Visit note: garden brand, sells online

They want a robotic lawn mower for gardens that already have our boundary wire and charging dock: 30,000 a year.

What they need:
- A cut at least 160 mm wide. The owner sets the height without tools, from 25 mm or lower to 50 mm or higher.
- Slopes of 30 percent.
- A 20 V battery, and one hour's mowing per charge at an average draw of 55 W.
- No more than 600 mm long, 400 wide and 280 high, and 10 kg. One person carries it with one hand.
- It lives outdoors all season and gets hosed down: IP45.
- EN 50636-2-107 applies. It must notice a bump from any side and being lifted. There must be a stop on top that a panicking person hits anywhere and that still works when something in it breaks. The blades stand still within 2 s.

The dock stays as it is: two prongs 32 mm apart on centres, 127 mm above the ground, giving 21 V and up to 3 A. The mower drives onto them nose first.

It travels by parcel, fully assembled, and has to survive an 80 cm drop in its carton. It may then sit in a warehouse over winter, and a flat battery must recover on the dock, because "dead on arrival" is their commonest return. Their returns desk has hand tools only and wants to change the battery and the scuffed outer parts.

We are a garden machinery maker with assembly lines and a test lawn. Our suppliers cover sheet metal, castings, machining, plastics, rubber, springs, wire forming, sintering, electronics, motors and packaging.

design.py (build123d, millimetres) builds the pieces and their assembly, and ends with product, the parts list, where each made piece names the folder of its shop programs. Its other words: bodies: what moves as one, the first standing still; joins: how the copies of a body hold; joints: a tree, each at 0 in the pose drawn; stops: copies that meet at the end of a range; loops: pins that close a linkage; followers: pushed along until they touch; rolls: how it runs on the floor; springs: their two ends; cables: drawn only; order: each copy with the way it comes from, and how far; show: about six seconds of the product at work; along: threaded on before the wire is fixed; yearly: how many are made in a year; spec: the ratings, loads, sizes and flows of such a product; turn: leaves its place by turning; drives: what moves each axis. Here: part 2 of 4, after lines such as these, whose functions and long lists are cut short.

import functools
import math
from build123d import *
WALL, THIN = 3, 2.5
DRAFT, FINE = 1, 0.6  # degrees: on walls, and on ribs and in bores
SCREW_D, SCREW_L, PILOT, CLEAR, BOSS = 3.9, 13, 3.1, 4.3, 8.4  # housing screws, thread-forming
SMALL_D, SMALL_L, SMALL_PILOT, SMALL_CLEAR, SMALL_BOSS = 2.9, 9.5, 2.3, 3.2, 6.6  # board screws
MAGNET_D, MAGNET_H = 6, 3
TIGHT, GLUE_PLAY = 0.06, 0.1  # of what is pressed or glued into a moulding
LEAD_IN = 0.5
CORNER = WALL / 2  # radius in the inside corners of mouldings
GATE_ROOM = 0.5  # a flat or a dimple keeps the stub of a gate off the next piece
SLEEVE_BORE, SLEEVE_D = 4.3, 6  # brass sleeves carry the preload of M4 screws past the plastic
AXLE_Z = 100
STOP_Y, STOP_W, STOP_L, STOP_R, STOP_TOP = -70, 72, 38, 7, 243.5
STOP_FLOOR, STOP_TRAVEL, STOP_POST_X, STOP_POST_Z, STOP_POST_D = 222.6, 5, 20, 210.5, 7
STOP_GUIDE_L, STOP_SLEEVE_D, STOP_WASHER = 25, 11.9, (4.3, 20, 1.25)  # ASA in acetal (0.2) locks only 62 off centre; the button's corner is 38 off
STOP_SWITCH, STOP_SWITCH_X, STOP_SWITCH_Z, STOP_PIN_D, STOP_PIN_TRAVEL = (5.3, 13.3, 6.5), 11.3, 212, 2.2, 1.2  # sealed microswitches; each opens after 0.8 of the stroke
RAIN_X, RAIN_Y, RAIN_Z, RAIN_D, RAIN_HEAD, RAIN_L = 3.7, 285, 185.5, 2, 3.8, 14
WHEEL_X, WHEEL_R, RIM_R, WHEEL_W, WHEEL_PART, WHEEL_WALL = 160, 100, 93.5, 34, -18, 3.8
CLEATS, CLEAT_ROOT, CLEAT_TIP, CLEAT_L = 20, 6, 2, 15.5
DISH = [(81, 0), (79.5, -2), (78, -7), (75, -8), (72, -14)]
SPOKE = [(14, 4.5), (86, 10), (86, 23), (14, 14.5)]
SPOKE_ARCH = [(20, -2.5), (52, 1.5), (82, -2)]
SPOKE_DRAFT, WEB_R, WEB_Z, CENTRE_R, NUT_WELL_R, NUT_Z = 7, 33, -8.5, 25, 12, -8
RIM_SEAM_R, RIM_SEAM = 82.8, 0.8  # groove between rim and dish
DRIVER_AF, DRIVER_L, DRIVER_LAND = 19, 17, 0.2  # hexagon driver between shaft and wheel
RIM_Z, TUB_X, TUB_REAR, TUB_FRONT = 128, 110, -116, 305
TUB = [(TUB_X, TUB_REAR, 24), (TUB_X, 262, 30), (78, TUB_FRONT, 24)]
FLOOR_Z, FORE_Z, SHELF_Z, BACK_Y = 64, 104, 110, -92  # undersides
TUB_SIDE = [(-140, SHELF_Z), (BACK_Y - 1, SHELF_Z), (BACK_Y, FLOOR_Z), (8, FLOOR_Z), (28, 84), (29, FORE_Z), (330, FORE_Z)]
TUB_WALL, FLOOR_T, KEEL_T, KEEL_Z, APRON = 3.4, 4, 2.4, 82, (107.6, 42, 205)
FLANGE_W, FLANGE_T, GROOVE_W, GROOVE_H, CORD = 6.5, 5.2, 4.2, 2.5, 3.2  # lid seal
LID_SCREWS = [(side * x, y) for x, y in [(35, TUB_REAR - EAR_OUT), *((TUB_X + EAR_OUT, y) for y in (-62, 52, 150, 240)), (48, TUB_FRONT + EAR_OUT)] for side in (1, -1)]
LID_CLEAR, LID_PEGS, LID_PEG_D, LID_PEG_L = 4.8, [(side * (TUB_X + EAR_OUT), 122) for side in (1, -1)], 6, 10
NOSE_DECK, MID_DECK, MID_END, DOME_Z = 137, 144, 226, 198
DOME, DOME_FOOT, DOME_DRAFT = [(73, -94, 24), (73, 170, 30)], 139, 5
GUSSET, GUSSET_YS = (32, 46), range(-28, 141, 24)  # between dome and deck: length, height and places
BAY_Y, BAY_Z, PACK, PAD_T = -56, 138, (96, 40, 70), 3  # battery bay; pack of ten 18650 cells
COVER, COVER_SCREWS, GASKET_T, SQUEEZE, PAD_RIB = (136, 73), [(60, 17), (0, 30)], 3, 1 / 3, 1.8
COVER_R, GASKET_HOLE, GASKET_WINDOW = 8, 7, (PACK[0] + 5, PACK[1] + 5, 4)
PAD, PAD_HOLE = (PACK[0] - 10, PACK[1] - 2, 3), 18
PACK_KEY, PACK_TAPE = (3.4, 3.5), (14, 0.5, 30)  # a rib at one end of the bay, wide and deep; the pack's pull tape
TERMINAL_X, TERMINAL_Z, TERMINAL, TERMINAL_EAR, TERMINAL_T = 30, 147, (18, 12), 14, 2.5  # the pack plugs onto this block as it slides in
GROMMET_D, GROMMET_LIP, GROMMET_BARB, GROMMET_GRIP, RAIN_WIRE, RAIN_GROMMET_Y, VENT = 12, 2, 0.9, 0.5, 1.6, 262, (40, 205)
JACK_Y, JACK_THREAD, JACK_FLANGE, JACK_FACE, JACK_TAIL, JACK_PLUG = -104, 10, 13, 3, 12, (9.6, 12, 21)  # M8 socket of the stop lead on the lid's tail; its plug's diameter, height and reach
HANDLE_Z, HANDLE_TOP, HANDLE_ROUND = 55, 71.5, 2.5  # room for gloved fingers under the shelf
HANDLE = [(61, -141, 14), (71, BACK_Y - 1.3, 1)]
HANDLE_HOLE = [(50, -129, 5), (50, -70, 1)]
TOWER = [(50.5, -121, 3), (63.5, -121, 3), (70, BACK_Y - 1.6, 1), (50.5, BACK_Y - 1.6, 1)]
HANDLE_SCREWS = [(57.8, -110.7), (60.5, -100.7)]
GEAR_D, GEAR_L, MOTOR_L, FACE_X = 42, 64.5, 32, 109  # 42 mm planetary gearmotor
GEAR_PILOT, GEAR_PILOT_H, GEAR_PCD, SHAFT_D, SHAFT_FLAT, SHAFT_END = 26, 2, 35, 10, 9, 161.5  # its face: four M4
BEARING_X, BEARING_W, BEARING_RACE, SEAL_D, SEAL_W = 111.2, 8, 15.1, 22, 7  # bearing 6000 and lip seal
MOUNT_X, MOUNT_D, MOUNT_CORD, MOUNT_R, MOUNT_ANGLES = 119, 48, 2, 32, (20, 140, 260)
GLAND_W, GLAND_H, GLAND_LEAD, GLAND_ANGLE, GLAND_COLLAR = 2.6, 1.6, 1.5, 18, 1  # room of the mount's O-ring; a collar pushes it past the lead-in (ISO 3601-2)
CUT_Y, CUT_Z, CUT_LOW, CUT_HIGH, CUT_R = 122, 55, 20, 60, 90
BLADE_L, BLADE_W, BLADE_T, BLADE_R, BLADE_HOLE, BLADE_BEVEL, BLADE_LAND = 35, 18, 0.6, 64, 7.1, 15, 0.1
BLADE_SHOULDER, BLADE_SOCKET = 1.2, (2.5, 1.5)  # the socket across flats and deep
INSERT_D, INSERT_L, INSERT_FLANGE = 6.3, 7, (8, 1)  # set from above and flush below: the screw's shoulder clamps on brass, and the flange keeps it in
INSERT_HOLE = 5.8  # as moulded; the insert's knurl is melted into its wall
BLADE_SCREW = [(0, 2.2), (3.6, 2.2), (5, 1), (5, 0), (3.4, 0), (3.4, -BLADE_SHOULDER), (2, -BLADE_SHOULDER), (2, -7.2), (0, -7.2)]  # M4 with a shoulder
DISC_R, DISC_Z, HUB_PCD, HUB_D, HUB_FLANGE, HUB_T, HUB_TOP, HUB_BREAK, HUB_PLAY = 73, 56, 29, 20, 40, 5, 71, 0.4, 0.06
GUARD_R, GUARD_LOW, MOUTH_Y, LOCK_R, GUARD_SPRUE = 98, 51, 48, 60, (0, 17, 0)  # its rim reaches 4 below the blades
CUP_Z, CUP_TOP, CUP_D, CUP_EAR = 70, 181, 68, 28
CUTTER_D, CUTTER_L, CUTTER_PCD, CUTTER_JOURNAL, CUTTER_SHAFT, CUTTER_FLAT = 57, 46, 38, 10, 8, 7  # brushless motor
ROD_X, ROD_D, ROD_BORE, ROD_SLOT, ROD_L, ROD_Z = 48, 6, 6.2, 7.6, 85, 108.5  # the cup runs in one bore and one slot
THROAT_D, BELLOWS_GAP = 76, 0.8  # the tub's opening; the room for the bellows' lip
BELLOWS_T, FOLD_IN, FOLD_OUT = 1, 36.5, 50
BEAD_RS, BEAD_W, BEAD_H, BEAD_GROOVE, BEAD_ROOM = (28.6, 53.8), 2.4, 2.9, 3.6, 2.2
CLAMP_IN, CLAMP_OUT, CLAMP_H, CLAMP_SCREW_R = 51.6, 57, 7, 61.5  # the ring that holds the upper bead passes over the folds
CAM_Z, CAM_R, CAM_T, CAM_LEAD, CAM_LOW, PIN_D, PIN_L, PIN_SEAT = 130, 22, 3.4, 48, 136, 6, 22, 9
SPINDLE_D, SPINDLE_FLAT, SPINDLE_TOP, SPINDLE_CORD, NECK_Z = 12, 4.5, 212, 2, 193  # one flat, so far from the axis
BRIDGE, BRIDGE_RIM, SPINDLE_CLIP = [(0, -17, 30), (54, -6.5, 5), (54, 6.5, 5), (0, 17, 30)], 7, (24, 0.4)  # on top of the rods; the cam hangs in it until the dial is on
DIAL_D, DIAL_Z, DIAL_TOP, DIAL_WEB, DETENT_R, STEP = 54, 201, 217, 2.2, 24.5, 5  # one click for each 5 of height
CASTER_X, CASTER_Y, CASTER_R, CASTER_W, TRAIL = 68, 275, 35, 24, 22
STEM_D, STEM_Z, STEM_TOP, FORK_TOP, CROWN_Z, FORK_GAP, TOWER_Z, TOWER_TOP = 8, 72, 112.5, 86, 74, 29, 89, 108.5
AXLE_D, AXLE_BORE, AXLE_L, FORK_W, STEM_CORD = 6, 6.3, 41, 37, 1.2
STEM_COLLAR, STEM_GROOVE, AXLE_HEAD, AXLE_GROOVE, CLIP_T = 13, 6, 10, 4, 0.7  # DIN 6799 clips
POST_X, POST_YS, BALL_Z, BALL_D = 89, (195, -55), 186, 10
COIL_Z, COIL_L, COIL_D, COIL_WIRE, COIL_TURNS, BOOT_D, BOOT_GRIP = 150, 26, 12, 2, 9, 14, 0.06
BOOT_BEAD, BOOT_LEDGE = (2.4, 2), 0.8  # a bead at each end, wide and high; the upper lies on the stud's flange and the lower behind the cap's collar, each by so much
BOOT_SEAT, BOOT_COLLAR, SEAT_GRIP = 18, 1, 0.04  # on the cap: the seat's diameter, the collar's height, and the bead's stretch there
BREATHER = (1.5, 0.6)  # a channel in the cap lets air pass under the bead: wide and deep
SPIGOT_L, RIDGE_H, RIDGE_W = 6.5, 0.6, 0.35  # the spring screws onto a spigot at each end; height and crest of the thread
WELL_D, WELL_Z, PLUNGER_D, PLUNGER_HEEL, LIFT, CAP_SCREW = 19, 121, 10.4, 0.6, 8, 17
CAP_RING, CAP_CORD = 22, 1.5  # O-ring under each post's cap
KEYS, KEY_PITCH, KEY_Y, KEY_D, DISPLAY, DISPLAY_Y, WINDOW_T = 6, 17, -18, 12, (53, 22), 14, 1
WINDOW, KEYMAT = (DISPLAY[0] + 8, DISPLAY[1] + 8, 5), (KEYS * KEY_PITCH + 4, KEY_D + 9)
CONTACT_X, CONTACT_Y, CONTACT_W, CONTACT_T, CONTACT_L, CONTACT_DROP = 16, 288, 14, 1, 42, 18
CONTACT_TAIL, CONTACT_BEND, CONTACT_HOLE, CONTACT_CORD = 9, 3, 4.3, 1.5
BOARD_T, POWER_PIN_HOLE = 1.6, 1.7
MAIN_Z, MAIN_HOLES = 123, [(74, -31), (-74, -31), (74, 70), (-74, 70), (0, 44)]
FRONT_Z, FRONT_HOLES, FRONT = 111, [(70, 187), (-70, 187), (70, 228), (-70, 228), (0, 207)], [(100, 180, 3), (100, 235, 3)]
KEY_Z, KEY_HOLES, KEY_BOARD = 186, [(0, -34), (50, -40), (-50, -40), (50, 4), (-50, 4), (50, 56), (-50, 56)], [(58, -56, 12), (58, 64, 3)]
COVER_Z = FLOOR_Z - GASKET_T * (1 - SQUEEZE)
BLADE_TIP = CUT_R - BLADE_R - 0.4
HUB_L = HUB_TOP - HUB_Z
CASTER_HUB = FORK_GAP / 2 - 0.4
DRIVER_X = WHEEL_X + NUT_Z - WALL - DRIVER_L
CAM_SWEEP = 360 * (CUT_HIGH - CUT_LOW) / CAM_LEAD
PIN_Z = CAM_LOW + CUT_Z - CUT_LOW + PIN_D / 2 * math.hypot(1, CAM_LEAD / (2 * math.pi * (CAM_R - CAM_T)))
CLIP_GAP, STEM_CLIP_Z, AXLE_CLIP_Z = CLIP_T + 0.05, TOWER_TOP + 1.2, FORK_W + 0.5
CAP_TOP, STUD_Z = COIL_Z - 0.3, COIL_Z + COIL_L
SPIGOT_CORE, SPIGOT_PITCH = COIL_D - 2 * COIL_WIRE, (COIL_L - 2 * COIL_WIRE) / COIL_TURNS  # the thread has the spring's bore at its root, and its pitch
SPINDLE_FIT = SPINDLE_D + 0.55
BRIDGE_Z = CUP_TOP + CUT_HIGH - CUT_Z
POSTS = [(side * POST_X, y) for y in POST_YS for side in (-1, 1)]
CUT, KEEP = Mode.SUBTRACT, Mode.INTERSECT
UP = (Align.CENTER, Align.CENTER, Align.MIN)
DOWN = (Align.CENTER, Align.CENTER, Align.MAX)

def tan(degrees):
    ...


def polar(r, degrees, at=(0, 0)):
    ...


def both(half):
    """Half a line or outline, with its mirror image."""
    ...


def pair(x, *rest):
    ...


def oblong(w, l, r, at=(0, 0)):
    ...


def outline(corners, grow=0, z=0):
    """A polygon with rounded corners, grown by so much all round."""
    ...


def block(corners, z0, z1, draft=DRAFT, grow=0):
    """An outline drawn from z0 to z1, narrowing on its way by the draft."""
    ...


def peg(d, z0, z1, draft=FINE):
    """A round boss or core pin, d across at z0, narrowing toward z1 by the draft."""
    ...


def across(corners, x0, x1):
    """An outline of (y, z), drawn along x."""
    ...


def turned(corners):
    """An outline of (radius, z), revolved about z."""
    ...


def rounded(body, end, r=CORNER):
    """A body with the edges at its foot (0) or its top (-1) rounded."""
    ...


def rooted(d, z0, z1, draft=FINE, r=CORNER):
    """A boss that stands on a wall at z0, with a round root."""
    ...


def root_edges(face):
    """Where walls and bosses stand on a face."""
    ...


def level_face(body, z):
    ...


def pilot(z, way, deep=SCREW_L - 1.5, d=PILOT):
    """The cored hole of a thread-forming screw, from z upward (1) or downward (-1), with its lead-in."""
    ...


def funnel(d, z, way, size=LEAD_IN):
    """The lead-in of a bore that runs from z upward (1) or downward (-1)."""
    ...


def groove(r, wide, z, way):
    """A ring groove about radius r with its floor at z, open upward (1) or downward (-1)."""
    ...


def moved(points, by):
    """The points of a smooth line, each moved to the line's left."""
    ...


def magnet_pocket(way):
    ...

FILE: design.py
def make_stop_guide():
    """Two long sleeves for the button's posts, and between them a pocket for each switch"""
    wide, long, high = STOP_SWITCH
    top = STOP_SWITCH_Z + high - 1
    with BuildPart() as guide:
        add(block(oblong(2 * STOP_SWITCH_X + wide + 3.6, long + 3.8, 1.5), STOP_POST_Z, top))
        with Locations(*pair(STOP_POST_X, 0)):
            add(peg(STOP_SLEEVE_D, STOP_POST_Z, STOP_POST_Z + STOP_GUIDE_L))
            add([peg(STOP_POST_D + 0.35, STOP_POST_Z - 1, STOP_TOP, -FINE), funnel(STOP_POST_D + 0.9, STOP_POST_Z + STOP_GUIDE_L, -1)], mode=CUT)
        with Locations(*pair(STOP_SWITCH_X, 0)):
            add([block(oblong(wide + 0.1, long + 0.1, 0.3), STOP_SWITCH_Z, top + 1, -FINE), peg(STOP_PIN_D + 1, STOP_POST_Z - 1, STOP_SWITCH_Z + 1, -FINE)], mode=CUT)
            add(block(oblong(3, 6, 0.3, (0, -long / 2)), STOP_SWITCH_Z + 1, top + 1, -DRAFT), mode=CUT)  # for its lead
        add([rounded(block(oblong(2 * STOP_SWITCH_X - wide - 3.8, long, 2), STOP_POST_Z + THIN, top + 1, -FINE), 0, THIN / 2), peg(CLEAR, STOP_POST_Z - 1, top, -FINE)], mode=CUT)
    return guide.part


def make_rain_electrode():
    with BuildPart() as pin:
        Cylinder(RAIN_D / 2, RAIN_L, align=DOWN)
        Cylinder(RAIN_HEAD / 2, 1.4, align=UP)
        fillet(pin.edges().sort_by(Axis.Z)[-1], 0.6)
        chamfer(pin.edges().sort_by(Axis.Z)[0], 0.2)
    return pin.part


# ---- Drive wheels
def hexagon(af):
    return [polar(af / math.sqrt(3), angle) for angle in range(0, 360, 60)]


def spokes(inset):
    """Three pairs of arched spokes, their centre and the webs between them."""
    low = DISH[-1][1] - 5
    rise = -low * tan(SPOKE_DRAFT)
    with BuildPart() as arch:
        with BuildSketch(Plane.XZ):
            with BuildLine():
                bow = ThreePointArc(*[(r, z - inset) for r, z in SPOKE_ARCH])
                Polyline(bow @ 1, (SPOKE_ARCH[-1][0] + inset * 1.4 + 0.4, low), (0, low), (0, SPOKE_ARCH[0][1] - inset), bow @ 0)
            make_face()
        revolve(axis=Axis.Z)
    with BuildPart() as star:
        with PolarLocations(0, 3, 90):
            add([block([(u, side * v) for u, v in SPOKE], low - 1, 3, SPOKE_DRAFT, rise - inset) for side in (1, -1)])
            add(block(oblong(CENTRE_R + 4, 21, 1, (CENTRE_R / 2 - 2, 0)), low - 1, 3, SPOKE_DRAFT, rise - inset))
        add(peg(2 * (NUT_WELL_R + 6.5 + rise - inset), low - 1, 3, SPOKE_DRAFT))
        add(arch.part, mode=KEEP)
        web = [corner for angle in (90, 210, 330) for corner in ((*polar(66, angle - 10), 1), (*polar(66, angle + 10), 1), (*polar(WEB_R - 6, angle + 60), 30))]
        webs = block(web, low, WEB_Z - inset, 15, 3 - inset)
        slot = block(oblong(60, 21, 1, (CENTRE_R + 26 - inset, 0)), low - 1, 0, 0, inset)
        add(webs.cut(*(Rot(Z=angle) * slot for angle in (90, 210, 330))))
    return star.part


def make_drive_wheel():
    out, inside = RIM_R - 15 * tan(DRAFT), RIM_R - WHEEL_WALL
    socket = NUT_Z - WALL
    back = moved([(inside, 0), *DISH, (0, DISH[-1][1])], WHEEL_WALL)[2:-1]
    with BuildPart() as hollow:  # behind the face, between the hub and its ribs
        add(turned([(0, -WHEEL_W - 1), (inside + 0.1, -WHEEL_W - 1), (inside - 0.6, -WHEEL_WALL), (DISH[0][0] + 2.6, -WHEEL_WALL), *back, (0, back[-1][1])]))
        add(spokes(WALL - 0.3))
        add(peg(2 * NUT_WELL_R + 5, socket - DRIVER_L, 3, -DRAFT), mode=CUT)
        with PolarLocations(0, 12, 30):
            add(across([(5, socket - DRIVER_L + 0.5), (DISH[-1][0] + 2, DISH[-1][1] - 8), (DISH[-1][0] + 4, 4), (5, 4)], -2, 2).rotate(Axis.Z, -90) & block(oblong(170, 2, 0.3), -WHEEL_W, 5, -FINE), mode=CUT)
    with BuildPart() as wheel:
        add(turned([(0, -WHEEL_W), (out, -WHEEL_W), (RIM_R, WHEEL_PART), (out, 0, 2.5), *DISH, (0, DISH[-1][1])]))
        add(spokes(0))
        add(hollow.part, mode=CUT)
        add(peg(2 * NUT_WELL_R, NUT_Z, 3, -3), mode=CUT)
        add(block(hexagon(DRIVER_AF + 0.1), socket, socket - DRIVER_L - 1, -FINE), mode=CUT)
        add(block(hexagon(DRIVER_AF + 2.2), socket - DRIVER_L - 0.1, socket - DRIVER_L + 1.1, 45), mode=CUT)  # lead-in
        add(peg(SHAFT_D + 0.4, socket - 1, NUT_Z + 1), mode=CUT)
        add(groove(RIM_SEAM_R, RIM_SEAM, -RIM_SEAM, 1), mode=CUT)
        cleat = [(RIM_R - 1.5, -CLEAT_ROOT / 2), (WHEEL_R, -CLEAT_TIP / 2), (WHEEL_R, CLEAT_TIP / 2), (RIM_R - 1.5, CLEAT_ROOT / 2)]
        for start, way in ((180 / CLEATS, 1), (0, -1)):  # two staggered rows, so that the mould opens along the axle
            with PolarLocations(0, CLEATS, start):
                add(block(cleat, WHEEL_PART, WHEEL_PART + way * CLEAT_L))
    return wheel.part


# ---- The sealed chassis
def on_axle(side, x=0):
    """z runs outward along the axle and y upward."""
    return Plane((side * x, 0, AXLE_Z), (0, side, 0), (side, 0, 0)).location


def mount_screws(side):
    """Seen along on_axle; the same mount serves both sides, turned to suit."""
    return [polar(MOUNT_R, angle if side > 0 else 180 - angle) for angle in MOUNT_ANGLES]


def on_mount(side):
    return on_axle(side) * Rot(Z=MOUNT_ANGLES[0] if side > 0 else 180 - MOUNT_ANGLES[0])


def tub_body(inset, floor=None):
    side = [*((p.X, p.Y, 2) for p in offset_line(TUB_SIDE, -(floor or inset))), (TUB_SIDE[-1][0], 160), (TUB_SIDE[0][0], 160)]
    return block(both(TUB), RIM_Z + inset, 50, DRAFT, inset * (tan(DRAFT) - 1)) & across(side, -140, 140)


def tub_room():
    """The inside of the tub, rounded where its walls meet the floor."""
    with BuildPart() as room:
        add(tub_body(TUB_WALL, FLOOR_T))
        walls = [face for face in room.faces() if abs(face.normal_at().Z + math.sin(math.radians(DRAFT))) < 0.001]
        rims = [edge for face in walls for edge in face.edges()]
        fillet([edge for edge in rims if rims.count(edge) == 1 and edge.center().Z < RIM_Z], TUB_WALL / 2)
    return room.part


def bay(grow):
    """The battery's pocket, open downward."""
    return rounded(block(oblong(PACK[0] + 1, PACK[1] + 1, 3, (0, BAY_Y)), BAY_Z + grow, FLOOR_Z + (1 if grow else -1), -DRAFT, grow), -1, CORNER + grow)


def cover_screws(middle=BAY_Y):
    return [(x, middle + way * y) for x, y in both(COVER_SCREWS) for way in (1, -1)]


def terminal_screws():
    return [(TERMINAL_X + x, BAY_Y) for x, in pair(TERMINAL_EAR)]


def handle_screws():
    return [place for screw in HANDLE_SCREWS for place in pair(*screw)]


def ears(z0, z1):
    """The lugs for the lid's screws and pegs, joined to the flange."""
    lugs = []
    for x, y in LID_SCREWS + LID_PEGS:
        angle = (0 if x > 0 else 180) if abs(x) > TUB_X else math.copysign(90, y)
        lugs.append(Location((x, y), angle) * block([(-7, -6, 0.5), (5, -4.6, 4), (5, 4.6, 4), (-7, 6, 0.5)], z0, z1))
    return lugs


def drive_seat():
    """The bore for a motor mount, with the step for its O-ring and a lead-in with rounded edges."""
    r, floor, lead = MOUNT_D / 2 + GLAND_H, MOUNT_X - GLAND_COLLAR - GLAND_W, MOUNT_X - GLAND_LEAD
    throat = r + (lead - floor) * tan(FINE)
    mouth = throat + GLAND_LEAD * tan(GLAND_ANGLE)
    gland = turned([(0, floor), (r, floor), (throat, lead, 2), (mouth, MOUNT_X, 0.2), (mouth + 0.5, MOUNT_X), (mouth + 0.5, MOUNT_X + 1), (0, MOUNT_X + 1)])
    return peg(MOUNT_D + 0.3, TUB_X - 6, MOUNT_X, -FINE).fuse(gland)


def clamp_screws():
    return [polar(CLAMP_SCREW_R, angle, (0, CUT_Y)) for angle in range(0, 360, 60)]


def keels():
    """The grid under the floor; it leaves room for the bellows' clamp and the caster towers."""
    edge, rear = APRON[0] - 0.4, TUB_SIDE[4][0] - 1
    lengthwise = [(x, rear, 248) for x in (-88, -69, 69, 88)] + [(x, *span) for x in (-40, -14, 14, 40) for span in ((rear, 60), (184, 300))]
    crosswise = [(y, -edge, edge) for y in (60, 184, 216, 248)] + [(y, *span) for y in (84, 108, 132, 156) for span in ((-edge, -69), (69, edge))] + [(284, -40, 40)]
    return [oblong(KEEL_T, b - a + 1, 0.3, (x, (a + b) / 2)) for x, a, b in lengthwise] + [oblong(b - a + 1, KEEL_T, 0.3, ((a + b) / 2, y)) for y, a, b in crosswise]


def make_tub():
    floor, rod_boss = FORE_Z + FLOOR_T, CUP_TOP - CUP_EAR - CUT_Z + CUT_LOW
    low_posts, high_posts = [p for p in MAIN_HOLES if p[1] < 0], [p for p in MAIN_HOLES if p[1] > 0]
    with BuildPart() as tub:
        add(tub_body(0))
        add(block(both(TUB), RIM_Z, RIM_Z - FLANGE_T, DRAFT, FLANGE_W))
        fillet(root_edges(level_face(tub, RIM_Z - FLANGE_T)), CORNER)
        add(ears(RIM_Z, RIM_Z - WALL))
        add([Pos(x, y) * peg(BOSS, RIM_Z - 1, RIM_Z - 13.5, DRAFT) for x, y in LID_SCREWS])
        with Locations(*[(x, y, RIM_Z) for x, y in LID_PEGS]):
            r = LID_PEG_D / 2
            add(turned([(0, -1), (r, -1), (r - 0.06, LID_PEG_L / 2), (r - 1.2, LID_PEG_L), (0, LID_PEG_L)]))
            add(peg(r - 0.4, -WALL - 1, LID_PEG_L / 2), mode=CUT)
        for side in (1, -1):  # seat of each wheel drive
            add([on_axle(side) * Pos(x, y) * peg(d, TUB_X - 2, MOUNT_X) for x, y, d in [(0, 0, MOUNT_D + 8), *((x, y, BOSS) for x, y in mount_screws(side))]])
        add(tub_room(), mode=CUT)
        add(bay(WALL))
        fillet(root_edges(level_face(tub, FLOOR_Z + FLOOR_T)), CORNER)
        add([
            *(Pos(x, y) * peg(BOSS, FLOOR_Z + 1, FLOOR_Z + 13) for x, y in cover_screws()),
            *(block(oblong(3, 4, 0.3, (0, BAY_Y + way * (COVER_SCREWS[1][1] - 5))), FLOOR_Z + 1, FLOOR_Z + 12, FINE) for way in (1, -1)),
            *(Pos(x, y) * peg(SMALL_BOSS, BAY_Z + 1, TERMINAL_Z) for x, y in terminal_screws()),
            *(Pos(x, y) * peg(BOSS, SHELF_Z + 1, SHELF_Z + 13.5) for x, y in handle_screws()),
            *(Pos(x, y) * peg(14, FLOOR_Z + 1, MAIN_Z - 9, DRAFT).fuse(peg(SMALL_BOSS, MAIN_Z - 10, MAIN_Z)) for x, y in low_posts),
            *(Pos(x, y) * peg(SMALL_BOSS + 0.4, floor - 1, MAIN_Z) for x, y in high_posts),
            *(Pos(x, y) * peg(SMALL_BOSS, floor - 1, FRONT_Z).fuse(peg(SMALL_BOSS, FORE_Z + 1, FRONT_Z - 10.5)) for x, y in FRONT_HOLES),
            *(Pos(x, CUT_Y) * peg(ROD_D + 5.4, floor - 1, rod_boss) for x, in pair(ROD_X)),
            *(Pos(x, y) * peg(BOSS, floor - 1, FORE_Z + 12.5) for x, y in clamp_screws()),
            *(Pos(x, CASTER_Y) * peg(16, FORE_Z + 1, TOWER_Z).fuse(peg(17, floor - 1, TOWER_TOP)) for x, in pair(CASTER_X)),
        ])
        gusset = across([(6, TOWER_Z + 2), (8, TOWER_Z + 2), (22, FORE_Z), (22, FORE_Z + 1), (6, FORE_Z + 1)], -2, 2) & block(oblong(2.2, 60, 0.3), FORE_Z + 2, TOWER_Z, FINE)
        add([Location((x, CASTER_Y), angle) * gusset for x, in pair(CASTER_X) for angle in (45, 135, 225, 315)])
        stiffeners = [oblong(1.8, 52, 0.3, (x, 58)) for x in (-98, -30, 30, 98)] + [oblong(1.8, 85, 0.3, (x, 130.5)) for x in (-98, -78, 78, 98)]
        stiffeners += [oblong(2 * TUB_X - 3, 1.8, 0.3, (0, y)) for y in (173, 245)]
        add([block(rib, floor - 1, floor + 7, FINE) for rib in stiffeners])
        add([block(rib, FLOOR_Z + 1, FORE_Z, FINE) for x, in pair(80) for rib in (oblong(59, KEEL_T, 0.3, (x, BAY_Y)), oblong(KEEL_T, 64, 0.3, (x * 1.1, BAY_Y - 2)))])
        add([block(rib, FORE_Z + 1, KEEL_Z, FINE) for rib in keels()])
        x, rear, front = APRON
        add([block(oblong(3.6, front - rear, 1, (side * x, (rear + front) / 2)), FORE_Z + 1, FLOOR_Z + 1, FINE) for side in (1, -1)])
        key = block(oblong(2 * PACK_KEY[1] + 4, PACK_KEY[0], 0.5, (PACK[0] / 2 + 2, BAY_Y)), BAY_Z + 1, FLOOR_Z + 1, FINE)
        channel = block(both(TUB), RIM_Z - GROOVE_H, RIM_Z + 1, -DRAFT, GROOVE_W) - block(both(TUB), RIM_Z - GROOVE_H - 1, RIM_Z + 2)
        add([
            channel, bay(0) - key,
            block(oblong(*TERMINAL, 1, (TERMINAL_X, BAY_Y)), BAY_Z + WALL + 1, BAY_Z - 1, FINE, 0.35),
            *(Pos(x, y) * pilot(TERMINAL_Z, -1, 7.6, SMALL_PILOT) for x, y in terminal_screws()),
            Pos(0, CUT_Y) * peg(THROAT_D, floor + 1, FORE_Z - 1),
            Pos(0, CUT_Y) * groove(BEAD_RS[1], BEAD_GROOVE, FORE_Z - BELLOWS_T + BEAD_ROOM, -1),
            *(Pos(x, y) * pilot(FORE_Z, 1, 10) for x, y in clamp_screws()),
            *(Pos(x, y) * pilot(RIM_Z, -1, 11) for x, y in LID_SCREWS),
            *(Pos(x, y) * pilot(FLOOR_Z, 1, 10.5) for x, y in cover_screws()),
            *(Pos(x, y) * pilot(SHELF_Z, 1) for x, y in handle_screws()),
            *(Pos(x, y) * peg(9, FLOOR_Z - 1, MAIN_Z - 12, DRAFT) for x, y in low_posts),
            *(Pos(x, y) * peg(3.8, FORE_Z - 1, MAIN_Z - 11.5, DRAFT) for x, y in high_posts),
            *(Pos(x, y) * pilot(z, -1, 8.7, SMALL_PILOT) for holes, z in ((MAIN_HOLES, MAIN_Z), (FRONT_HOLES, FRONT_Z)) for x, y in holes),
            *(Pos(x, CUT_Y) * peg(ROD_D - TIGHT, ROD_Z, ROD_Z + 12, 0).fuse(funnel(ROD_D, rod_boss, -1)) for x, in pair(ROD_X)),
            *(Pos(x, CASTER_Y) * peg(STEM_D + 2, TOWER_Z - 1, TOWER_TOP + 1, 0) for x, in pair(CASTER_X)),
        ], mode=CUT)
        add([on_axle(side) * hole for side in (1, -1) for hole in (drive_seat(), *(Pos(x, y) * pilot(MOUNT_X, -1, 10.8) for x, y in mount_screws(side)))], mode=CUT)
    return tub.part


def make_lid_seal():
    """A cord ring, drawn uncompressed: the lid and the groove's floor share its squeeze."""
    middle, low = GROOVE_W / 2, RIM_Z - (GROOVE_H + CORD) / 2
    rows = [(0, CORD * 0.25), (CORD * 0.28, CORD / 2), (CORD * 0.72, CORD / 2), (CORD, CORD * 0.2)]
    with BuildPart() as seal:
        add(Solid.make_loft([outline(both(TUB), middle + half, low + z) for z, half in rows], ruled=True))
        add(Solid.make_loft([outline(both(TUB), middle - half, low + z) for z, half in rows], ruled=True), mode=CUT)
    return seal.part


def lid_body(inset):
    low = RIM_Z - inset / 3
    with BuildPart() as body:
        add(block(both(TUB), low, MID_DECK - inset, 3, -inset))
        step = [(MID_END + 1 - inset / 3, MID_DECK - inset, 8 - inset), (MID_END + 9 - inset / 3, NOSE_DECK - inset, 3 + inset)]
        add(across([(MID_END - 9, MID_DECK - inset), *step, (340, NOSE_DECK - inset), (340, 160), (MID_END - 9, 160)], -140, 140), mode=CUT)
        fillet(level_face(body, NOSE_DECK - inset).edges().sort_by(Axis.Y)[-1], CORNER + WALL - inset)
        add(block(both(DOME), DOME_FOOT, DOME_Z - inset, DOME_DRAFT, -inset))
        fillet(root_edges(level_face(body, MID_DECK - inset)), CORNER + inset)
        fillet(body.edges().group_by(Axis.Z)[-1], 6 - inset)
    return body.part


def cap_screws():
    return [(x, y + way * CAP_SCREW) for x, y in POSTS for way in (1, -1)]


def keys():
    return [((k - (KEYS - 1) / 2) * KEY_PITCH, KEY_Y) for k in range(KEYS)]

def make_lid():
    ceiling = DOME_Z - WALL
    with BuildPart() as lid:
        add(lid_body(0))
        add(block(both(TUB), RIM_Z, RIM_Z + WALL, DRAFT, FLANGE_W))
        fillet(root_edges(level_face(lid, RIM_Z + WALL)), CORNER)
        add(ears(RIM_Z, RIM_Z + WALL))
        gusset = across([(-9, MID_DECK - 1), (GUSSET[0], MID_DECK - 1), (GUSSET[0], MID_DECK + 2), (-9, MID_DECK + GUSSET[1])], -3, 3) & block(oblong(2.2, 90, 0.3), MID_DECK - 2, DOME_Z, FINE)
        add([Location((side * DOME[0][0], y), -side * 90) * gusset for side in (1, -1) for y in GUSSET_YS])
        add(lid_body(WALL), mode=CUT)
        add([
            *(Pos(x, y) * rounded(rooted(WELL_D + 2 * THIN + 0.7, MID_DECK - WALL, WELL_Z - THIN), 0, THIN) for x, y in POSTS),
            *(Pos(x, y) * peg(SMALL_BOSS, MID_DECK - 1, MID_DECK - 10) for x, y in cap_screws()),
            *(Pos(x, y) * peg(SMALL_BOSS, ceiling + 1, KEY_Z + BOARD_T) for x, y in KEY_HOLES),
            Pos(0, CUT_Y) * peg(SPINDLE_D + 8, ceiling + 1, NECK_Z).fuse(peg(SPINDLE_D + 9, DOME_Z - 1, DIAL_Z + 2)),
            Pos(0, CUT_Y - DETENT_R) * peg(10, ceiling + 1, DIAL_Z - 10).fuse(peg(10, DOME_Z - 1, DIAL_Z - 0.1)),
            block([(0, CUT_Y - DIAL_D / 2 - 1.5, 0.3), (-2, CUT_Y - DIAL_D / 2 - 7, 0.3), (2, CUT_Y - DIAL_D / 2 - 7, 0.3)], DOME_Z - 1, DOME_Z + 1.2),
            *(block(oblong(1.8, 18, 0.3, (x + way * (CONTACT_W / 2 + 1.1), CONTACT_Y + 2)), NOSE_DECK - 1, NOSE_DECK + 2.5) for x, in pair(CONTACT_X) for way in (1, -1)),
            block(oblong(2 * DOME[0][0] - 15, 1.8, 0.3, (0, KEY_BOARD[1][1] + 8)), ceiling + 1, ceiling - 6, FINE),
            *(block(oblong(1.8, 12, 0.3, (x, KEY_Y)), ceiling + 1, ceiling - 3, FINE) for x, in pair(KEYMAT[0] / 2 + 0.85)),  # ribs round the keymat
            *(block(oblong(24, 1.8, 0.3, (x, KEY_Y + way * (KEYMAT[1] / 2 + 0.85))), ceiling + 1, ceiling - 3, FINE) for x, in pair(30) for way in (1, -1)),
        ])
        add([
            *(Pos(x, y) * peg(LID_CLEAR, RIM_Z + WALL + 1, RIM_Z - 1) for x, y in LID_SCREWS),
            *(block(oblong(LID_PEG_D + 0.2 + slot, LID_PEG_D + 0.2, LID_PEG_D / 2, at), RIM_Z - 1, RIM_Z + WALL + 1, -FINE) for at, slot in zip(LID_PEGS, (0, 1.2))),
            *(Pos(x, y) * rounded(peg(WELL_D, WELL_Z, MID_DECK + 1, -FINE), 0, THIN / 2) for x, y in POSTS),
            *(Pos(x, y) * groove(CAP_RING / 2 + 1, 2, MID_DECK - 0.76 * CAP_CORD, 1) for x, y in POSTS),
            *(Pos(x, y) * pilot(MID_DECK, -1, 8, SMALL_PILOT) for x, y in cap_screws()),
            *(Pos(x, y) * pilot(KEY_Z + BOARD_T, 1, 8.6, SMALL_PILOT) for x, y in KEY_HOLES),
            Pos(0, CUT_Y) * peg(SPINDLE_FIT - 0.06, NECK_Z - 1, DIAL_Z).fuse(peg(SPINDLE_D + 1.6 * SPINDLE_CORD, DIAL_Z - 0.8, DIAL_Z + 3), funnel(SPINDLE_FIT, NECK_Z, 1, 1.5)),
            Pos(0, CUT_Y - DETENT_R) * peg(5 - TIGHT, DIAL_Z - 7.1, DIAL_Z + 1, 0),
            *(Pos(x, y) * peg(KEY_D + 0.6, ceiling - 1, DOME_Z + 1, -DRAFT) for x, y in keys()),
            block(oblong(*DISPLAY, 1, (0, DISPLAY_Y)), ceiling - 1, DOME_Z, -DRAFT).fuse(block(oblong(*DISPLAY, 1, (0, DISPLAY_Y)), DOME_Z - 1, DOME_Z + 1, -DRAFT, 4.2)),
            *(Pos(x, CONTACT_Y) * peg(SLEEVE_D + 0.2, NOSE_DECK + 1, NOSE_DECK - 4).fuse(peg(SLEEVE_D + 2.6 * CONTACT_CORD, NOSE_DECK + 1, NOSE_DECK - 0.8 * CONTACT_CORD)) for x, in pair(CONTACT_X)),
            Pos(0, RAIN_GROMMET_Y) * peg(GROMMET_D, NOSE_DECK + 1, NOSE_DECK - 4),
            Pos(*VENT) * peg(5, MID_DECK + 1, MID_DECK - 4),
            Pos(0, JACK_Y) * peg(JACK_THREAD + 0.3, MID_DECK + 1, MID_DECK - 4),
        ], mode=CUT)
    return lid.part


def make_battery_cover():
    top = COVER_Z
    with BuildPart() as cover:
        add(block(oblong(*COVER, COVER_R, (0, BAY_Y)), top, top - WALL))
        wide = (PAD[0] - PACK_TAPE[0]) / 2 - 2
        for x, in pair((PAD[0] - wide) / 2):  # ribs that lift the pack's pad, on both sides of its pull tape
            add(block(oblong(wide, PAD[1], 2, (x, BAY_Y)), top - 1, top + PAD_RIB, DRAFT) - block(oblong(wide - 4, PAD[1] - 4, 1, (x, BAY_Y)), top, top + 2, -DRAFT))
        with Locations(*cover_screws()):
            add(peg(GASKET_HOLE - 0.2, top - 1, FLOOR_Z))  # collars, on which the screws clamp
            add(peg(CLEAR, FLOOR_Z + 1, top - WALL - 1), mode=CUT)
    return cover.part


def make_cover_gasket():
    with BuildPart() as gasket:
        with BuildSketch():
            RectangleRounded(*COVER, COVER_R)
            RectangleRounded(*GASKET_WINDOW, mode=CUT)
            with Locations(*cover_screws(0)):
                Circle(GASKET_HOLE / 2, mode=CUT)
        extrude(amount=GASKET_T)
    return gasket.part


def make_battery_pad():
    with BuildPart() as pad:
        with BuildSketch():
            RectangleRounded(*PAD)
            with Locations((TERMINAL_X, 0)):
                Circle(PAD_HOLE / 2, mode=CUT)
        extrude(amount=PAD_T)
    return pad.part


def make_handle():
    towers = [[(side * x, y, r) for x, y, r in TOWER] for side in (1, -1)]
    with BuildPart() as handle:
        add(block(both(HANDLE), HANDLE_Z, HANDLE_TOP))
        add(block(both(HANDLE_HOLE), HANDLE_Z - 1, HANDLE_TOP + 1, -DRAFT), mode=CUT)
        fillet([edge for edge in handle.edges().group_by(Axis.Z)[-1] if edge.center().Y < HANDLE[1][1] - 2], HANDLE_ROUND)
        add([block(tower, HANDLE_TOP - HANDLE_ROUND - 1, SHELF_Z, DRAFT, -0.4) for tower in towers])
        channel = block(both([HANDLE[0], (*HANDLE[1][:2], THIN + 2)]), HANDLE_Z - 1, HANDLE_TOP - WALL, DRAFT, -THIN) - block(both(HANDLE_HOLE), HANDLE_Z - 2, HANDLE_TOP, -DRAFT, THIN - 0.2)
        add([rounded(channel.solid(), -1, THIN / 2), *(block(tower, HANDLE_TOP - 6, SHELF_Z - WALL, FINE, -THIN - 0.3) for tower in towers)], mode=CUT)  # cored from below
        with Locations(*handle_screws()):
            add(peg(CLEAR, SHELF_Z + 1, SHELF_Z - WALL - 1), mode=CUT)
    return handle.part


# ---- Wheel drives
def gear_screws():
    return [polar(GEAR_PCD / 2, angle) for angle in (45, 135, 225, 315)]


def make_motor_mount():
    face, shoulder = MOUNT_X + WALL, BEARING_X + BEARING_W
    lobes = [polar(MOUNT_R, angle) for angle in (0, 120, 240)]
    with BuildPart() as mount:
        with BuildSketch(Plane.XY.offset(MOUNT_X)):
            Circle(MOUNT_D / 2 + 4)
            with PolarLocations(MOUNT_R - 4, 3):
                SlotOverall(18, 10)
        extrude(amount=WALL)
        add(peg(MOUNT_D + 0.05, MOUNT_X, FACE_X - 2, FINE).fuse(peg(MOUNT_D + 2 * GLAND_H - 0.2, MOUNT_X, MOUNT_X - GLAND_COLLAR, DRAFT)) - peg(GEAR_D + 0.6, MOUNT_X, FACE_X - 3, -FINE))
        add([peg(GEAR_PILOT + 5.4, MOUNT_X, FACE_X), peg(SEAL_D + 5, face, face + SEAL_W + 0.5)])
        with Locations(*gear_screws()):
            add(peg(8.8, MOUNT_X, FACE_X))
            add(peg(4.6, FACE_X - 1, face + 1), mode=CUT)
        add(turned([(0, FACE_X - 1), (GEAR_PILOT / 2 + LEAD_IN + 1, FACE_X - 1), (GEAR_PILOT / 2, FACE_X + LEAD_IN), (GEAR_PILOT / 2, shoulder), (10.6, shoulder), (10.4, face), (SEAL_D / 2, face), (SEAL_D / 2, face + SEAL_W), (SEAL_D / 2 + 0.5, face + SEAL_W + 1), (0, face + SEAL_W + 1)]), mode=CUT)
        with Locations(*lobes):
            add(peg(CLEAR, face + 1, MOUNT_X - 1), mode=CUT)
    return mount.part


def d_section(d, flat):
    with BuildSketch() as section:
        Circle(d / 2)
        with Locations((flat - d / 2, 0)):
            Rectangle(d, d, align=(Align.MIN, Align.CENTER), mode=CUT)
    return section.sketch


def make_gearmotor():
    back = FACE_X - GEAR_L - MOTOR_L
    r = GEAR_D / 2
    with BuildPart() as case:
        joint = FACE_X - GEAR_L
        add(turned([(0, back), (r - 1, back), (r, back + 1), (r, joint - 0.6), (r - 0.5, joint), (r, joint + 0.6), (r, FACE_X - 0.5), (r - 0.5, FACE_X), (GEAR_PILOT / 2 - 0.02, FACE_X), (GEAR_PILOT / 2 - 0.02, FACE_X + GEAR_PILOT_H), (0, FACE_X + GEAR_PILOT_H)]))
        add(peg(SHAFT_D + 0.06, FACE_X - 16, FACE_X + 3, 0).fuse(peg(20, FACE_X + 1, FACE_X + 3, 0)), mode=CUT)
        with Locations(*gear_screws()):
            add(peg(4, FACE_X - 8, FACE_X + 1, 0), mode=CUT)
    return case.part


def make_gearmotor_shaft():
    """The nut clamps its washer on the shaft's shoulder, and not on the plastic of the wheel."""
    r, shoulder, flat, ramp = SHAFT_D / 2, WHEEL_X + NUT_Z, SHAFT_FLAT - SHAFT_D / 2, DRIVER_X + LEAD_IN + 0.08
    with BuildPart() as shaft:
        add(turned([(0, FACE_X - 15.9), (r, FACE_X - 15.9), (r, shoulder - 1), (r - 0.3, shoulder), (3.98, shoulder), (3.98, SHAFT_END - 0.8), (3.2, SHAFT_END), (0, SHAFT_END)]))
        with BuildSketch(Plane.XZ):  # the flat runs out at 30 degrees, so that the seal's lip rides up it
            Polygon((flat, ramp), (flat + 2, ramp - 2 / tan(30)), (flat + 2, SHAFT_END), (flat, SHAFT_END), align=None)
        extrude(amount=r, both=True, mode=CUT)
    return shaft.part


def driver_outline(grow=0):
    return Face(outline([(*p, 1.5) for p in hexagon(DRIVER_AF)], grow))


def driver_bore(grow=0):
    return d_section(SHAFT_D + 0.1 + 2 * grow, SHAFT_FLAT + 0.1 + 2 * grow).face()


def make_wheel_driver():
    """Both ends are chamfered inside and out; each chamfer ends in a land for the punch's edge."""
    with BuildPart() as driver:
        extrude(Pos(0, 0, LEAD_IN) * (driver_outline() - driver_bore()), amount=DRIVER_L - 2 * LEAD_IN, dir=(0, 0, 1))
        for rows in (((LEAD_IN, 0), (0, LEAD_IN)), ((DRIVER_L - LEAD_IN, 0), (DRIVER_L, LEAD_IN))):
            outside, inside = (Solid.make_loft([Pos(0, 0, z) * section(way * (DRIVER_LAND + back)).outer_wire() for z, back in rows], ruled=True) for section, way in ((driver_outline, -1), (driver_bore, 1)))
            add(outside - inside)
    return driver.part


# ---- Cutter and its height setting, about the disc's axis
def motor_screws():
    return [polar(CUTTER_PCD / 2, angle) for angle in (45, 135, 225, 315)]


def pin_boss(d, y0, y1, draft=0):
    return Plane((0, 0, PIN_Z), (1, 0, 0), (0, 1, 0)) * peg(d, y0, y1, draft)


def cup_notch():
    """The motor's lead leaves here."""
    return block(oblong(12, 14, 1, (0, -CUP_D / 2)), CUP_TOP + 1, CUP_TOP - CUP_EAR - 2, 3)


def rod_slot(z0, z1):
    return block(oblong(ROD_SLOT, ROD_BORE, 1, (-ROD_X, 0)), z0, z1, 0)


def make_cutter_cup():
    low = CUP_TOP - CUP_EAR
    with BuildPart() as cup:
        add(peg(CUP_D, CUP_TOP, CUP_Z))
        add([Pos(ROD_X, 0) * peg(ROD_D + 6, CUP_TOP, low), block(oblong(ROD_SLOT + 5.8, ROD_D + 6, 4, (-ROD_X, 0)), CUP_TOP, low, FINE)])  # an ear on each guide rod
        add([block(oblong(14, 3.2, 0.3, (x * 0.8, 0)), CUP_TOP, low, FINE) for x, in pair(ROD_X)])
        fillet([edge for edge in cup.edges() if abs(edge.center().Z - CUP_TOP + CUP_EAR / 2) < 1 and 1 < abs(edge.center().Y) < 2 and abs(edge.center().X) < ROD_X], CORNER)
        add(block(oblong(PIN_D + 6, PIN_SEAT, 1.5, (0, CUP_D / 2 - WALL + PIN_SEAT / 2)), CUP_TOP, PIN_Z - PIN_D / 2 - WALL, FINE))
        add(rounded(peg(CUP_D - 2 * WALL, CUP_TOP + 1, CUP_Z + WALL), 0), mode=CUT)
        add(Pos(GUARD_SPRUE) * peg(7, CUP_Z - 1, CUP_Z + GATE_ROOM + 0.2, 10), mode=CUT)  # over the guard's sprue
        add(cup_notch(), mode=CUT)
        add([Pos(ROD_X, 0) * peg(ROD_BORE, low - 1, CUP_TOP + 1, 0), rod_slot(low - 1, CUP_TOP + 1)], mode=CUT)
        add(pin_boss(PIN_D - TIGHT, CUP_D / 2 - 5, CUP_D / 2 + PIN_SEAT), mode=CUT)
        add(peg(24.2, CUP_Z + WALL + 1, CUP_Z - 1), mode=CUT)
        wide = 1.35 * MOUNT_CORD  # for the O-ring under the motor, outside its screws
        add(groove((MOUNT_D + wide) / 2, wide, CUP_Z + WALL - 0.75 * MOUNT_CORD, 1), mode=CUT)
        with Locations(*motor_screws()):
            add(peg(SLEEVE_D + 0.2, CUP_Z + WALL + 1, CUP_Z - 1), mode=CUT)
    return cup.part


def spindle_end(play):
    """The spindle's end or the dial's socket: with its one flat, the dial fits one way only."""
    low = DIAL_Z + 2 - 10 * play
    return peg(SPINDLE_D - 0.2 + 1.5 * play, low, SPINDLE_TOP, DRAFT) & block(oblong(20, 20, 1, (0, SPINDLE_FLAT + play / 2 - 10)), low - 0.5, SPINDLE_TOP + 1, FINE)


def make_height_cam():
    """A ring whose top is a helical ramp; the cup hangs on it by its pin. The ramp starts on the x axis."""
    inner, foot = CAM_R - CAM_T, CAM_Z + 1
    touch = math.degrees(math.asin(PIN_D / 2 / inner))

    def section(angle):
        top = CAM_LOW + CAM_LEAD * angle / 360
        lean = (top - foot) * tan(FINE)
        return Wire.make_polygon([(*polar(r, angle), z) for r, z in ((inner - 0.4, foot), (CAM_R + 0.4, foot), (CAM_R + 0.4 - lean, top), (inner - 0.4 + lean, top))])

    steps = 26
    first, last = -touch - 4, CAM_SWEEP + touch + 4
    with BuildPart() as cam:
        add(peg(2 * CAM_R + 2.6, CAM_Z, CAM_Z + WALL, DRAFT))
        add(Solid.make_loft([section(first + (last - first) * k / steps) for k in range(steps + 1)]))
        lug = [polar(CAM_R + 1, CAM_SWEEP + touch + 0.4), polar(CAM_R + 1, (CAM_SWEEP + 360) / 2), polar(CAM_R + 1, 360 - touch + 1.4), polar(inner - 0.8, 360 - touch - 0.4), polar(inner - 0.8, (CAM_SWEEP + 360) / 2), polar(inner - 0.8, CAM_SWEEP + touch - 1)]
        add(block(lug, foot, CAM_LOW + CUT_HIGH - CUT_LOW + 7, FINE))  # end stop for both ways
        fillet(level_face(cam, CAM_Z + WALL).outer_wire().edges(), CORNER)
        add([rooted(SPINDLE_D + 4, CAM_Z + WALL, BRIDGE_Z - 0.3), peg(SPINDLE_D + 0.35, BRIDGE_Z - 1, DIAL_Z + 2.3)])
        add(spindle_end(0) & peg(SPINDLE_D + 20, DIAL_Z, SPINDLE_TOP, 45))
        add([peg(SPINDLE_D - 1.4, CAM_Z - 1, BRIDGE_Z - WALL).fuse(peg(SPINDLE_D - 5.6, BRIDGE_Z - 5, SPINDLE_TOP - 14)), pilot(SPINDLE_TOP, -1)], mode=CUT)
    return cam.part


def make_cam_bridge():
    plan, deck = both(BRIDGE), BRIDGE_Z + WALL
    with BuildPart() as bridge:
        add(block(plan, BRIDGE_Z, BRIDGE_Z + BRIDGE_RIM))
        add(block(plan, deck, DOME_Z, -DRAFT, -THIN), mode=CUT)
        with Locations(*pair(ROD_X, 0)):  # the lid's ceiling holds these caps down
            add(peg(ROD_D + 5.4, deck - 1, DOME_Z - WALL))
            add([peg(ROD_D - TIGHT, BRIDGE_Z - 1, ROD_Z + ROD_L, 0), funnel(ROD_D, BRIDGE_Z, 1)], mode=CUT)
        add([peg(SPINDLE_FIT + 0.1, BRIDGE_Z - 1, deck + 1), funnel(SPINDLE_FIT, BRIDGE_Z, 1)], mode=CUT)
    return bridge.part


def make_height_dial():
    clicks = [180 + 360 * rise / CAM_LEAD for rise in range(0, CUT_HIGH - CUT_LOW + 1, STEP)]
    r = DIAL_D / 2
    with BuildPart() as dial:
        add(turned([(0, DIAL_TOP), (r - 0.6, DIAL_TOP, 2), (r, DIAL_Z), (r - 4.4, DIAL_Z), (r - 4.2, DIAL_TOP - WALL, 1), (0, DIAL_TOP - WALL)]))
        add(peg(SPINDLE_D + 6, DIAL_TOP - 1, DIAL_Z + 2.3))
        with PolarLocations(r + 1.2, 16, 11):
            add(peg(5.4, DIAL_Z + 3, DIAL_TOP + 1, -2), mode=CUT)  # finger flutes
        add(spindle_end(0.15), mode=CUT)
        add(peg(9, SPINDLE_TOP + DIAL_WEB, DIAL_TOP + 1, -2).fuse(peg(CLEAR, DIAL_TOP, SPINDLE_TOP - 1)), mode=CUT)
        for angle in clicks:  # a dimple below and a tick above for each height
            with Locations(Location((0, 0), angle)):
                add(Pos(DETENT_R, 0) * turned([(0, DIAL_Z - 0.5), (2, DIAL_Z - 0.5), (0.5, DIAL_Z + 1), (0, DIAL_Z + 1)]), mode=CUT)
                add(block(oblong(6, 1.2, 0.3, (r - 8, 0)), DIAL_TOP + 1, DIAL_TOP - 0.4, 5), mode=CUT)
    return dial.part


def bellows_wall(line, thickness):
    """A rubber sleeve whose inside follows a line of (radius, z) from its foot upward."""
    return turned([*line, *((p.X, p.Y) for p in offset_line(line, thickness)[::-1])])


def offset_line(points, by):
    """A polygonal line moved to its right, corner by corner."""
    ways = [(Vector(b) - Vector(a)).normalized() for a, b in zip(points, points[1:])]
    pairs = zip([ways[0], *ways], [*ways, ways[-1]])
    return [Vector(p) + (a + b).cross(Vector(0, 0, 1)) * (by / (1 + a.dot(b))) for p, (a, b) in zip(points, pairs)]


def make_cutter_bellows():
    cup, low, high = CUP_D / 2 + 2, CUP_Z + 1.6, FORE_Z - 2
    pitch = (high - low) / 3
    folds = [(r, low + pitch * (k + at)) for k in range(3) for r, at in ((FOLD_OUT, 0.3), (FOLD_OUT, 0.42), (FOLD_IN, 0.72), (FOLD_IN, 1))]
    with BuildPart() as bellows:
        add(bellows_wall([(BEAD_RS[0], CUP_Z), (cup, CUP_Z), (cup, low), *folds[:-1], (FOLD_IN, FORE_Z), (BEAD_RS[1], FORE_Z)], BELLOWS_T))
        for r, z in zip(BEAD_RS, (CUP_Z - BEAD_ROOM / 2, FORE_Z - BELLOWS_T + BEAD_ROOM / 2)):  # drawn uncompressed
            add(turned(oblong(BEAD_W, BEAD_H, 0.3, (r, z))))
    return bellows.part


def make_bellows_clamp():
    top, low = FORE_Z - BELLOWS_T, FORE_Z - BELLOWS_T - WALL
    with BuildPart() as clamp:
        add(turned([(CLAMP_IN, top), (CLAMP_OUT, top), (CLAMP_OUT - 0.15, top - CLAMP_H), (CLAMP_OUT - 2.3, top - CLAMP_H), (CLAMP_OUT - 2.4, low), (CLAMP_IN + 0.1, low)]))
        with PolarLocations(CLAMP_SCREW_R, len(clamp_screws())):  # its lugs seat on the tub
            add([block([(-6.5, -7, 0.5), (4.6, -4.6, 4), (4.6, 4.6, 4), (-6.5, 7, 0.5)], top, low), peg(BOSS, top - 1, FORE_Z)])
            add(peg(CLEAR, FORE_Z + 1, low - 1), mode=CUT)
    return clamp.part


def guard_mouth():
    """The front of the rim stops above the blades, so that the grass reaches them upright."""
    return across([(MOUTH_Y - 18, GUARD_LOW - 1), (MOUTH_Y, CUT_Z + 4), (2 * GUARD_R, CUT_Z + 4), (2 * GUARD_R, GUARD_LOW - 1)], -2 * GUARD_R, 2 * GUARD_R)


def make_guard():
    top = CUP_Z - BELLOWS_GAP
    with BuildPart() as guard:
        add(turned([(HUB_D / 2 + 1, CUP_Z), (CUP_D / 2 - 9, CUP_Z), (CUP_D / 2 - 8.5, top), (GUARD_R - 0.6, top, 5), (GUARD_R, GUARD_LOW), (GUARD_R - THIN, GUARD_LOW), (GUARD_R - THIN - 0.6, top - THIN, 2.5), (HUB_D / 2 + 1.2, top - THIN)]))
        add(peg(HUB_FLANGE + 14, top - 1, DISC_Z + 4.5) - peg(HUB_FLANGE + 10, top, DISC_Z + 4, -FINE))  # labyrinth round the hub
        add(peg(2 * BEAD_RS[0] + BEAD_GROOVE + 4, top - 1, CUP_Z - BEAD_ROOM - THIN) - peg(HUB_FLANGE + 12, top, DISC_Z))
        add([guard_mouth(), groove(BEAD_RS[0], BEAD_GROOVE, CUP_Z - BEAD_ROOM, 1)], mode=CUT)
        with Locations(*motor_screws()):
            add(peg(SLEEVE_D + 0.1, CUP_Z + 1, top - THIN - 1), mode=CUT)
        with Locations((0, LOCK_R)):
            add(peg(7, CUP_Z + 1, top - THIN - 1), mode=CUT)  # a screwdriver through here locks the disc
    return guard.part


def make_cutter_motor():
    face, r = CUP_Z + WALL, CUTTER_D / 2
    with BuildPart() as motor:
        add(turned([(0, face - 1.5), (12, face - 1.5), (12, face), (r - 0.5, face), (r, face + 0.5), (r, face + 7), (r - 0.8, face + 7), (r - 0.8, face + CUTTER_L - 9), (r, face + CUTTER_L - 9), (r, face + CUTTER_L - 1), (r - 1, face + CUTTER_L), (0, face + CUTTER_L)]))
        add(peg(CUTTER_JOURNAL + 0.06, face - 2, face + 36, 0), mode=CUT)
        with Locations(*motor_screws()):
            add(peg(4, face - 1, face + 7, 0), mode=CUT)
    return motor.part


def make_cutter_shaft():
    end = DISC_Z + WALL + 0.5
    with BuildPart() as shaft:
        add([peg(CUTTER_SHAFT, end, HUB_TOP, 0), peg(CUTTER_JOURNAL, HUB_TOP, CUP_Z + WALL + 35.9, 0)])
        with Locations((CUTTER_FLAT, 0, HUB_TOP)):
            Box(CUTTER_SHAFT, CUTTER_SHAFT, 20, align=DOWN, mode=CUT)
        add(peg(4, end - 1, end + 11, 0), mode=CUT)
    return shaft.part


def hub_screws():
    return [polar(HUB_PCD / 2, angle) for angle in (30, 150, 270)]


def make_disc_hub():
    """z = 0 is the face that the disc bears on."""
    with BuildPart() as hub:
        Cylinder(HUB_FLANGE / 2, HUB_T, align=UP)
        Cylinder(HUB_D / 2, HUB_L, align=UP)
        rims = hub.edges().filter_by(GeomType.CIRCLE)
        chamfer([*rims.group_by(SortBy.RADIUS)[-1], rims.sort_by(Axis.Z)[-1]], HUB_BREAK)
        extrude(d_section(CUTTER_SHAFT + HUB_PLAY, CUTTER_FLAT + HUB_PLAY), amount=HUB_L, mode=CUT)
        with Locations(*hub_screws()):
            Cylinder(2, HUB_T, align=UP, mode=CUT)  # M4
    return hub.part


def blade_pivots():
    return [(polar(BLADE_R, angle), angle) for angle in (90, 210, 330)]


def make_cutting_disc():
    top = DISC_Z + WALL
    with BuildPart() as disc:
        add(turned([(0, DISC_Z), (DISC_R, DISC_Z, 1), (DISC_R - 0.2, top + 5), (DISC_R - 2.6, top + 5), (DISC_R - 2.8, top, 1), (0, top)]))
        add(peg(HUB_FLANGE + 5, top - 1, top + 2.5) - peg(HUB_FLANGE + 0.2, top, top + 3, -DRAFT))  # centres it on the hub
        for (x, y), angle in blade_pivots():
            with Locations((x, y)):
                add(peg(2 * INSERT_D + 0.6, top - 1, DISC_Z + INSERT_L))
            add(Rot(Z=angle) * block(oblong(32, 1.8, 0.3, (BLADE_R - 18, 0)), top - 1, top + 3, FINE))
            with Locations((x, y)):
                add(peg(INSERT_HOLE, DISC_Z - 1, DISC_Z + INSERT_L + 1, 0), mode=CUT)
        add(peg(13, top + 1, DISC_Z - 1), mode=CUT)
        with Locations(*hub_screws()):
            add(peg(4.4, top + 1, DISC_Z - 1), mode=CUT)
        with Locations(*[polar(LOCK_R, angle) for angle in (30, 150, 270)]):
            add(peg(7, top + 1, DISC_Z - 1), mode=CUT)
    return disc.part


def make_blade():
    """It swings on the origin and points along x; both long edges are ground."""
    run = (BLADE_T - BLADE_LAND) / tan(BLADE_BEVEL)
    with BuildPart() as blade:
        with BuildSketch():
            with Locations((BLADE_TIP - BLADE_L / 2, 0)):
                RectangleRounded(BLADE_L, BLADE_W, 1)
            Circle(BLADE_HOLE / 2, mode=CUT)
        extrude(amount=BLADE_T)
        for side in (1, -1):
            edge = side * BLADE_W / 2
            add(across([(edge, BLADE_LAND), (edge, 2), (edge - side * run, 2), (edge - side * run, BLADE_T)], -BLADE_L, BLADE_L), mode=CUT)
    return blade.part


def make_blade_screw():
    with BuildPart() as screw:
        add(turned(BLADE_SCREW))
        add(block(hexagon(BLADE_SOCKET[0]), BLADE_SCREW[0][1] - BLADE_SOCKET[1], 3, 0), mode=CUT)
    return screw.part


# ---- Casters, about the swivel axis
def on_caster_axle():
    return Plane((0, -TRAIL, CASTER_R), (0, 1, 0), (1, 0, 0)).location


def make_caster_fork():
    crown = oblong(FORK_W + 1.4, 44, 2, (0, -11))
    with BuildPart() as fork:
        add(block(crown, CROWN_Z, CROWN_Z + 3.5, 2))
        add([peg(STEM_D + 7, CROWN_Z + 1, FORK_TOP), peg(STEM_D + 7, CROWN_Z + 1, STEM_Z)])
        add([block(oblong(2, 26, 0.3, (x, -17)), CROWN_Z + 1, CROWN_Z + 6.5) for x, in pair(4.5)])
        for side in (1, -1):
            middle = side * (FORK_W + FORK_GAP) / 4
            rows = [(CROWN_Z + 0.5, 4.9, 42, -11), (CASTER_R - 3, 3.95, 17, -TRAIL), (CASTER_R - 8, 3.8, 8, -TRAIL)]
            add(Solid.make_loft([outline([corner[:2] for corner in oblong(t, w, 0, (middle, y))], z=z) for z, t, w, y in rows], ruled=True))
        add(on_caster_axle() * peg(AXLE_D + 0.1, -30, 30, 0), mode=CUT)
        add(peg(STEM_D, STEM_Z - 1, FORK_TOP + 1, 0), mode=CUT)
    return fork.part


def make_caster_wheel():
    r, half, hub, bore = CASTER_R, CASTER_W / 2, CASTER_HUB, AXLE_BORE / 2
    side = [(r, 0), (r - 0.7, half / 2, 30), (r - 2, half, 1), (r - 3.8, half), (r - 4, 1.4, 1), (bore + 3.2, 1.4, 1), (bore + 2.8, hub), (bore, hub)]
    with BuildPart() as wheel:
        add(turned([*side, *((p[0], -p[1], *p[2:]) for p in side[:0:-1])]))
        for way in (1, -1):
            with PolarLocations((r + bore) / 2 - 0.5, 6):
                add(block(oblong(r - bore - 4, 1.8, 0.3), 0, way * (half - 2), FINE))
    return wheel.part


def pin_profile(d, groove, clip_z, end):
    r = d / 2
    return [(r, clip_z), (groove / 2, clip_z), (groove / 2, clip_z + CLIP_GAP), (r, clip_z + CLIP_GAP), (r, end - 0.4), (r - 0.4, end), (0, end)]


def make_caster_stem():
    r, collar = STEM_D / 2, TOWER_Z - 1
    with BuildPart() as stem:
        add(turned([(0, STEM_Z + 0.5), (r - 0.4, STEM_Z + 0.5), (r + TIGHT / 2, STEM_Z + 1), (r + TIGHT / 2, FORK_TOP), (STEM_COLLAR / 2, FORK_TOP, 0.4), (STEM_COLLAR / 2, collar, 0.4), (r - 0.03, collar), *pin_profile(STEM_D - 0.06, STEM_GROOVE, STEM_CLIP_Z, STEM_TOP)]))
    return stem.part


def make_caster_axle():
    with BuildPart() as axle:
        add(turned([(0, -2), (AXLE_HEAD / 2, -2, 0.6), (AXLE_HEAD / 2, 0), (AXLE_D / 2, 0), *pin_profile(AXLE_D, AXLE_GROOVE, AXLE_CLIP_Z, AXLE_L)]))
    return axle.part


# ---- Shell posts, about their own axes
def spigot():
    """One turn of thread stands between the spring's coils, behind its closed end coil; it starts and ends where the mould parts."""
    r, start = SPIGOT_CORE / 2, COIL_WIRE + SPIGOT_PITCH / 4
    with BuildPart() as part:
        add(turned([(0, -1), (r, -1), (r, SPIGOT_L - LEAD_IN), (r - LEAD_IN, SPIGOT_L), (0, SPIGOT_L)]))
        with BuildLine():
            Helix(SPIGOT_PITCH, SPIGOT_PITCH, r, center=(0, 0, start))
        with BuildSketch(Plane.XZ):
            flank = [(r + RIDGE_H - down, RIDGE_W / 2 + down * tan(30)) for down in (0, RIDGE_H + 0.3)]
            Polygon(*[(x, start + z) for x, z in flank], *[(x, start - z) for x, z in flank[::-1]], align=None)
        sweep(is_frenet=True)
    return Rot(0, 0, -90) * part.part


def make_lift_plunger():
    foot = WELL_Z + WALL
    with BuildPart() as plunger:
        add(peg(WELL_D - 0.5, WELL_Z, foot))
        chamfer(plunger.edges().group_by(Axis.Z)[0], PLUNGER_HEEL)
        add(block(oblong(2 * WELL_D, 2 * WELL_D, 1, (-WELL_D / 2 - 0.25 - GATE_ROOM, 0)), WELL_Z, foot + 1, FINE), mode=KEEP)  # a flat for the gate
        add([peg(PLUNGER_D + 0.25, foot - 1, COIL_Z), Pos(0, 0, COIL_Z) * spigot()])
        with Locations((0, 0, WELL_Z)):
            add(magnet_pocket(1).fuse(peg(MAGNET_D - 1.2, 1, COIL_Z + SPIGOT_L - 2 - WELL_Z)), mode=CUT)
    return plunger.part

def cap_breather():
    wide, deep = BREATHER
    return Location((0, 0, MID_DECK + THIN - deep + WALL), (0, -90, 0)) * block(oblong(2 * WALL, wide, 0.3), BOOT_SEAT / 2 - deep, 45, -FINE)


def make_post_cap():
    top = MID_DECK + THIN
    with BuildPart() as cap:
        add(block([(0, -CAP_SCREW - 12, 4.5), (16, 0, 12), (0, CAP_SCREW + 12, 4.5), (-16, 0, 12)], MID_DECK, top))
        add([peg(BOOT_SEAT, top - 1, CAP_TOP, 0), peg(PLUNGER_D + 3.7, MID_DECK + 1, WELL_Z + WALL + LIFT)])
        add(peg(BOOT_SEAT + 2 * BOOT_LEDGE, CAP_TOP - BOOT_COLLAR, CAP_TOP, 0))
        chamfer(cap.edges().group_by(Axis.Z)[-1], LEAD_IN)
        add([peg(PLUNGER_D + 0.75, WELL_Z + WALL + LIFT - 1, COIL_Z), cap_breather()], mode=CUT)
        with Locations((0, CAP_SCREW), (0, -CAP_SCREW)):
            add(peg(SMALL_CLEAR, top + 1, MID_DECK - 1), mode=CUT)
    return cap.part


def stud_hollow():
    return peg(3.4, STUD_Z - SPIGOT_L - 1, BALL_Z + 2)
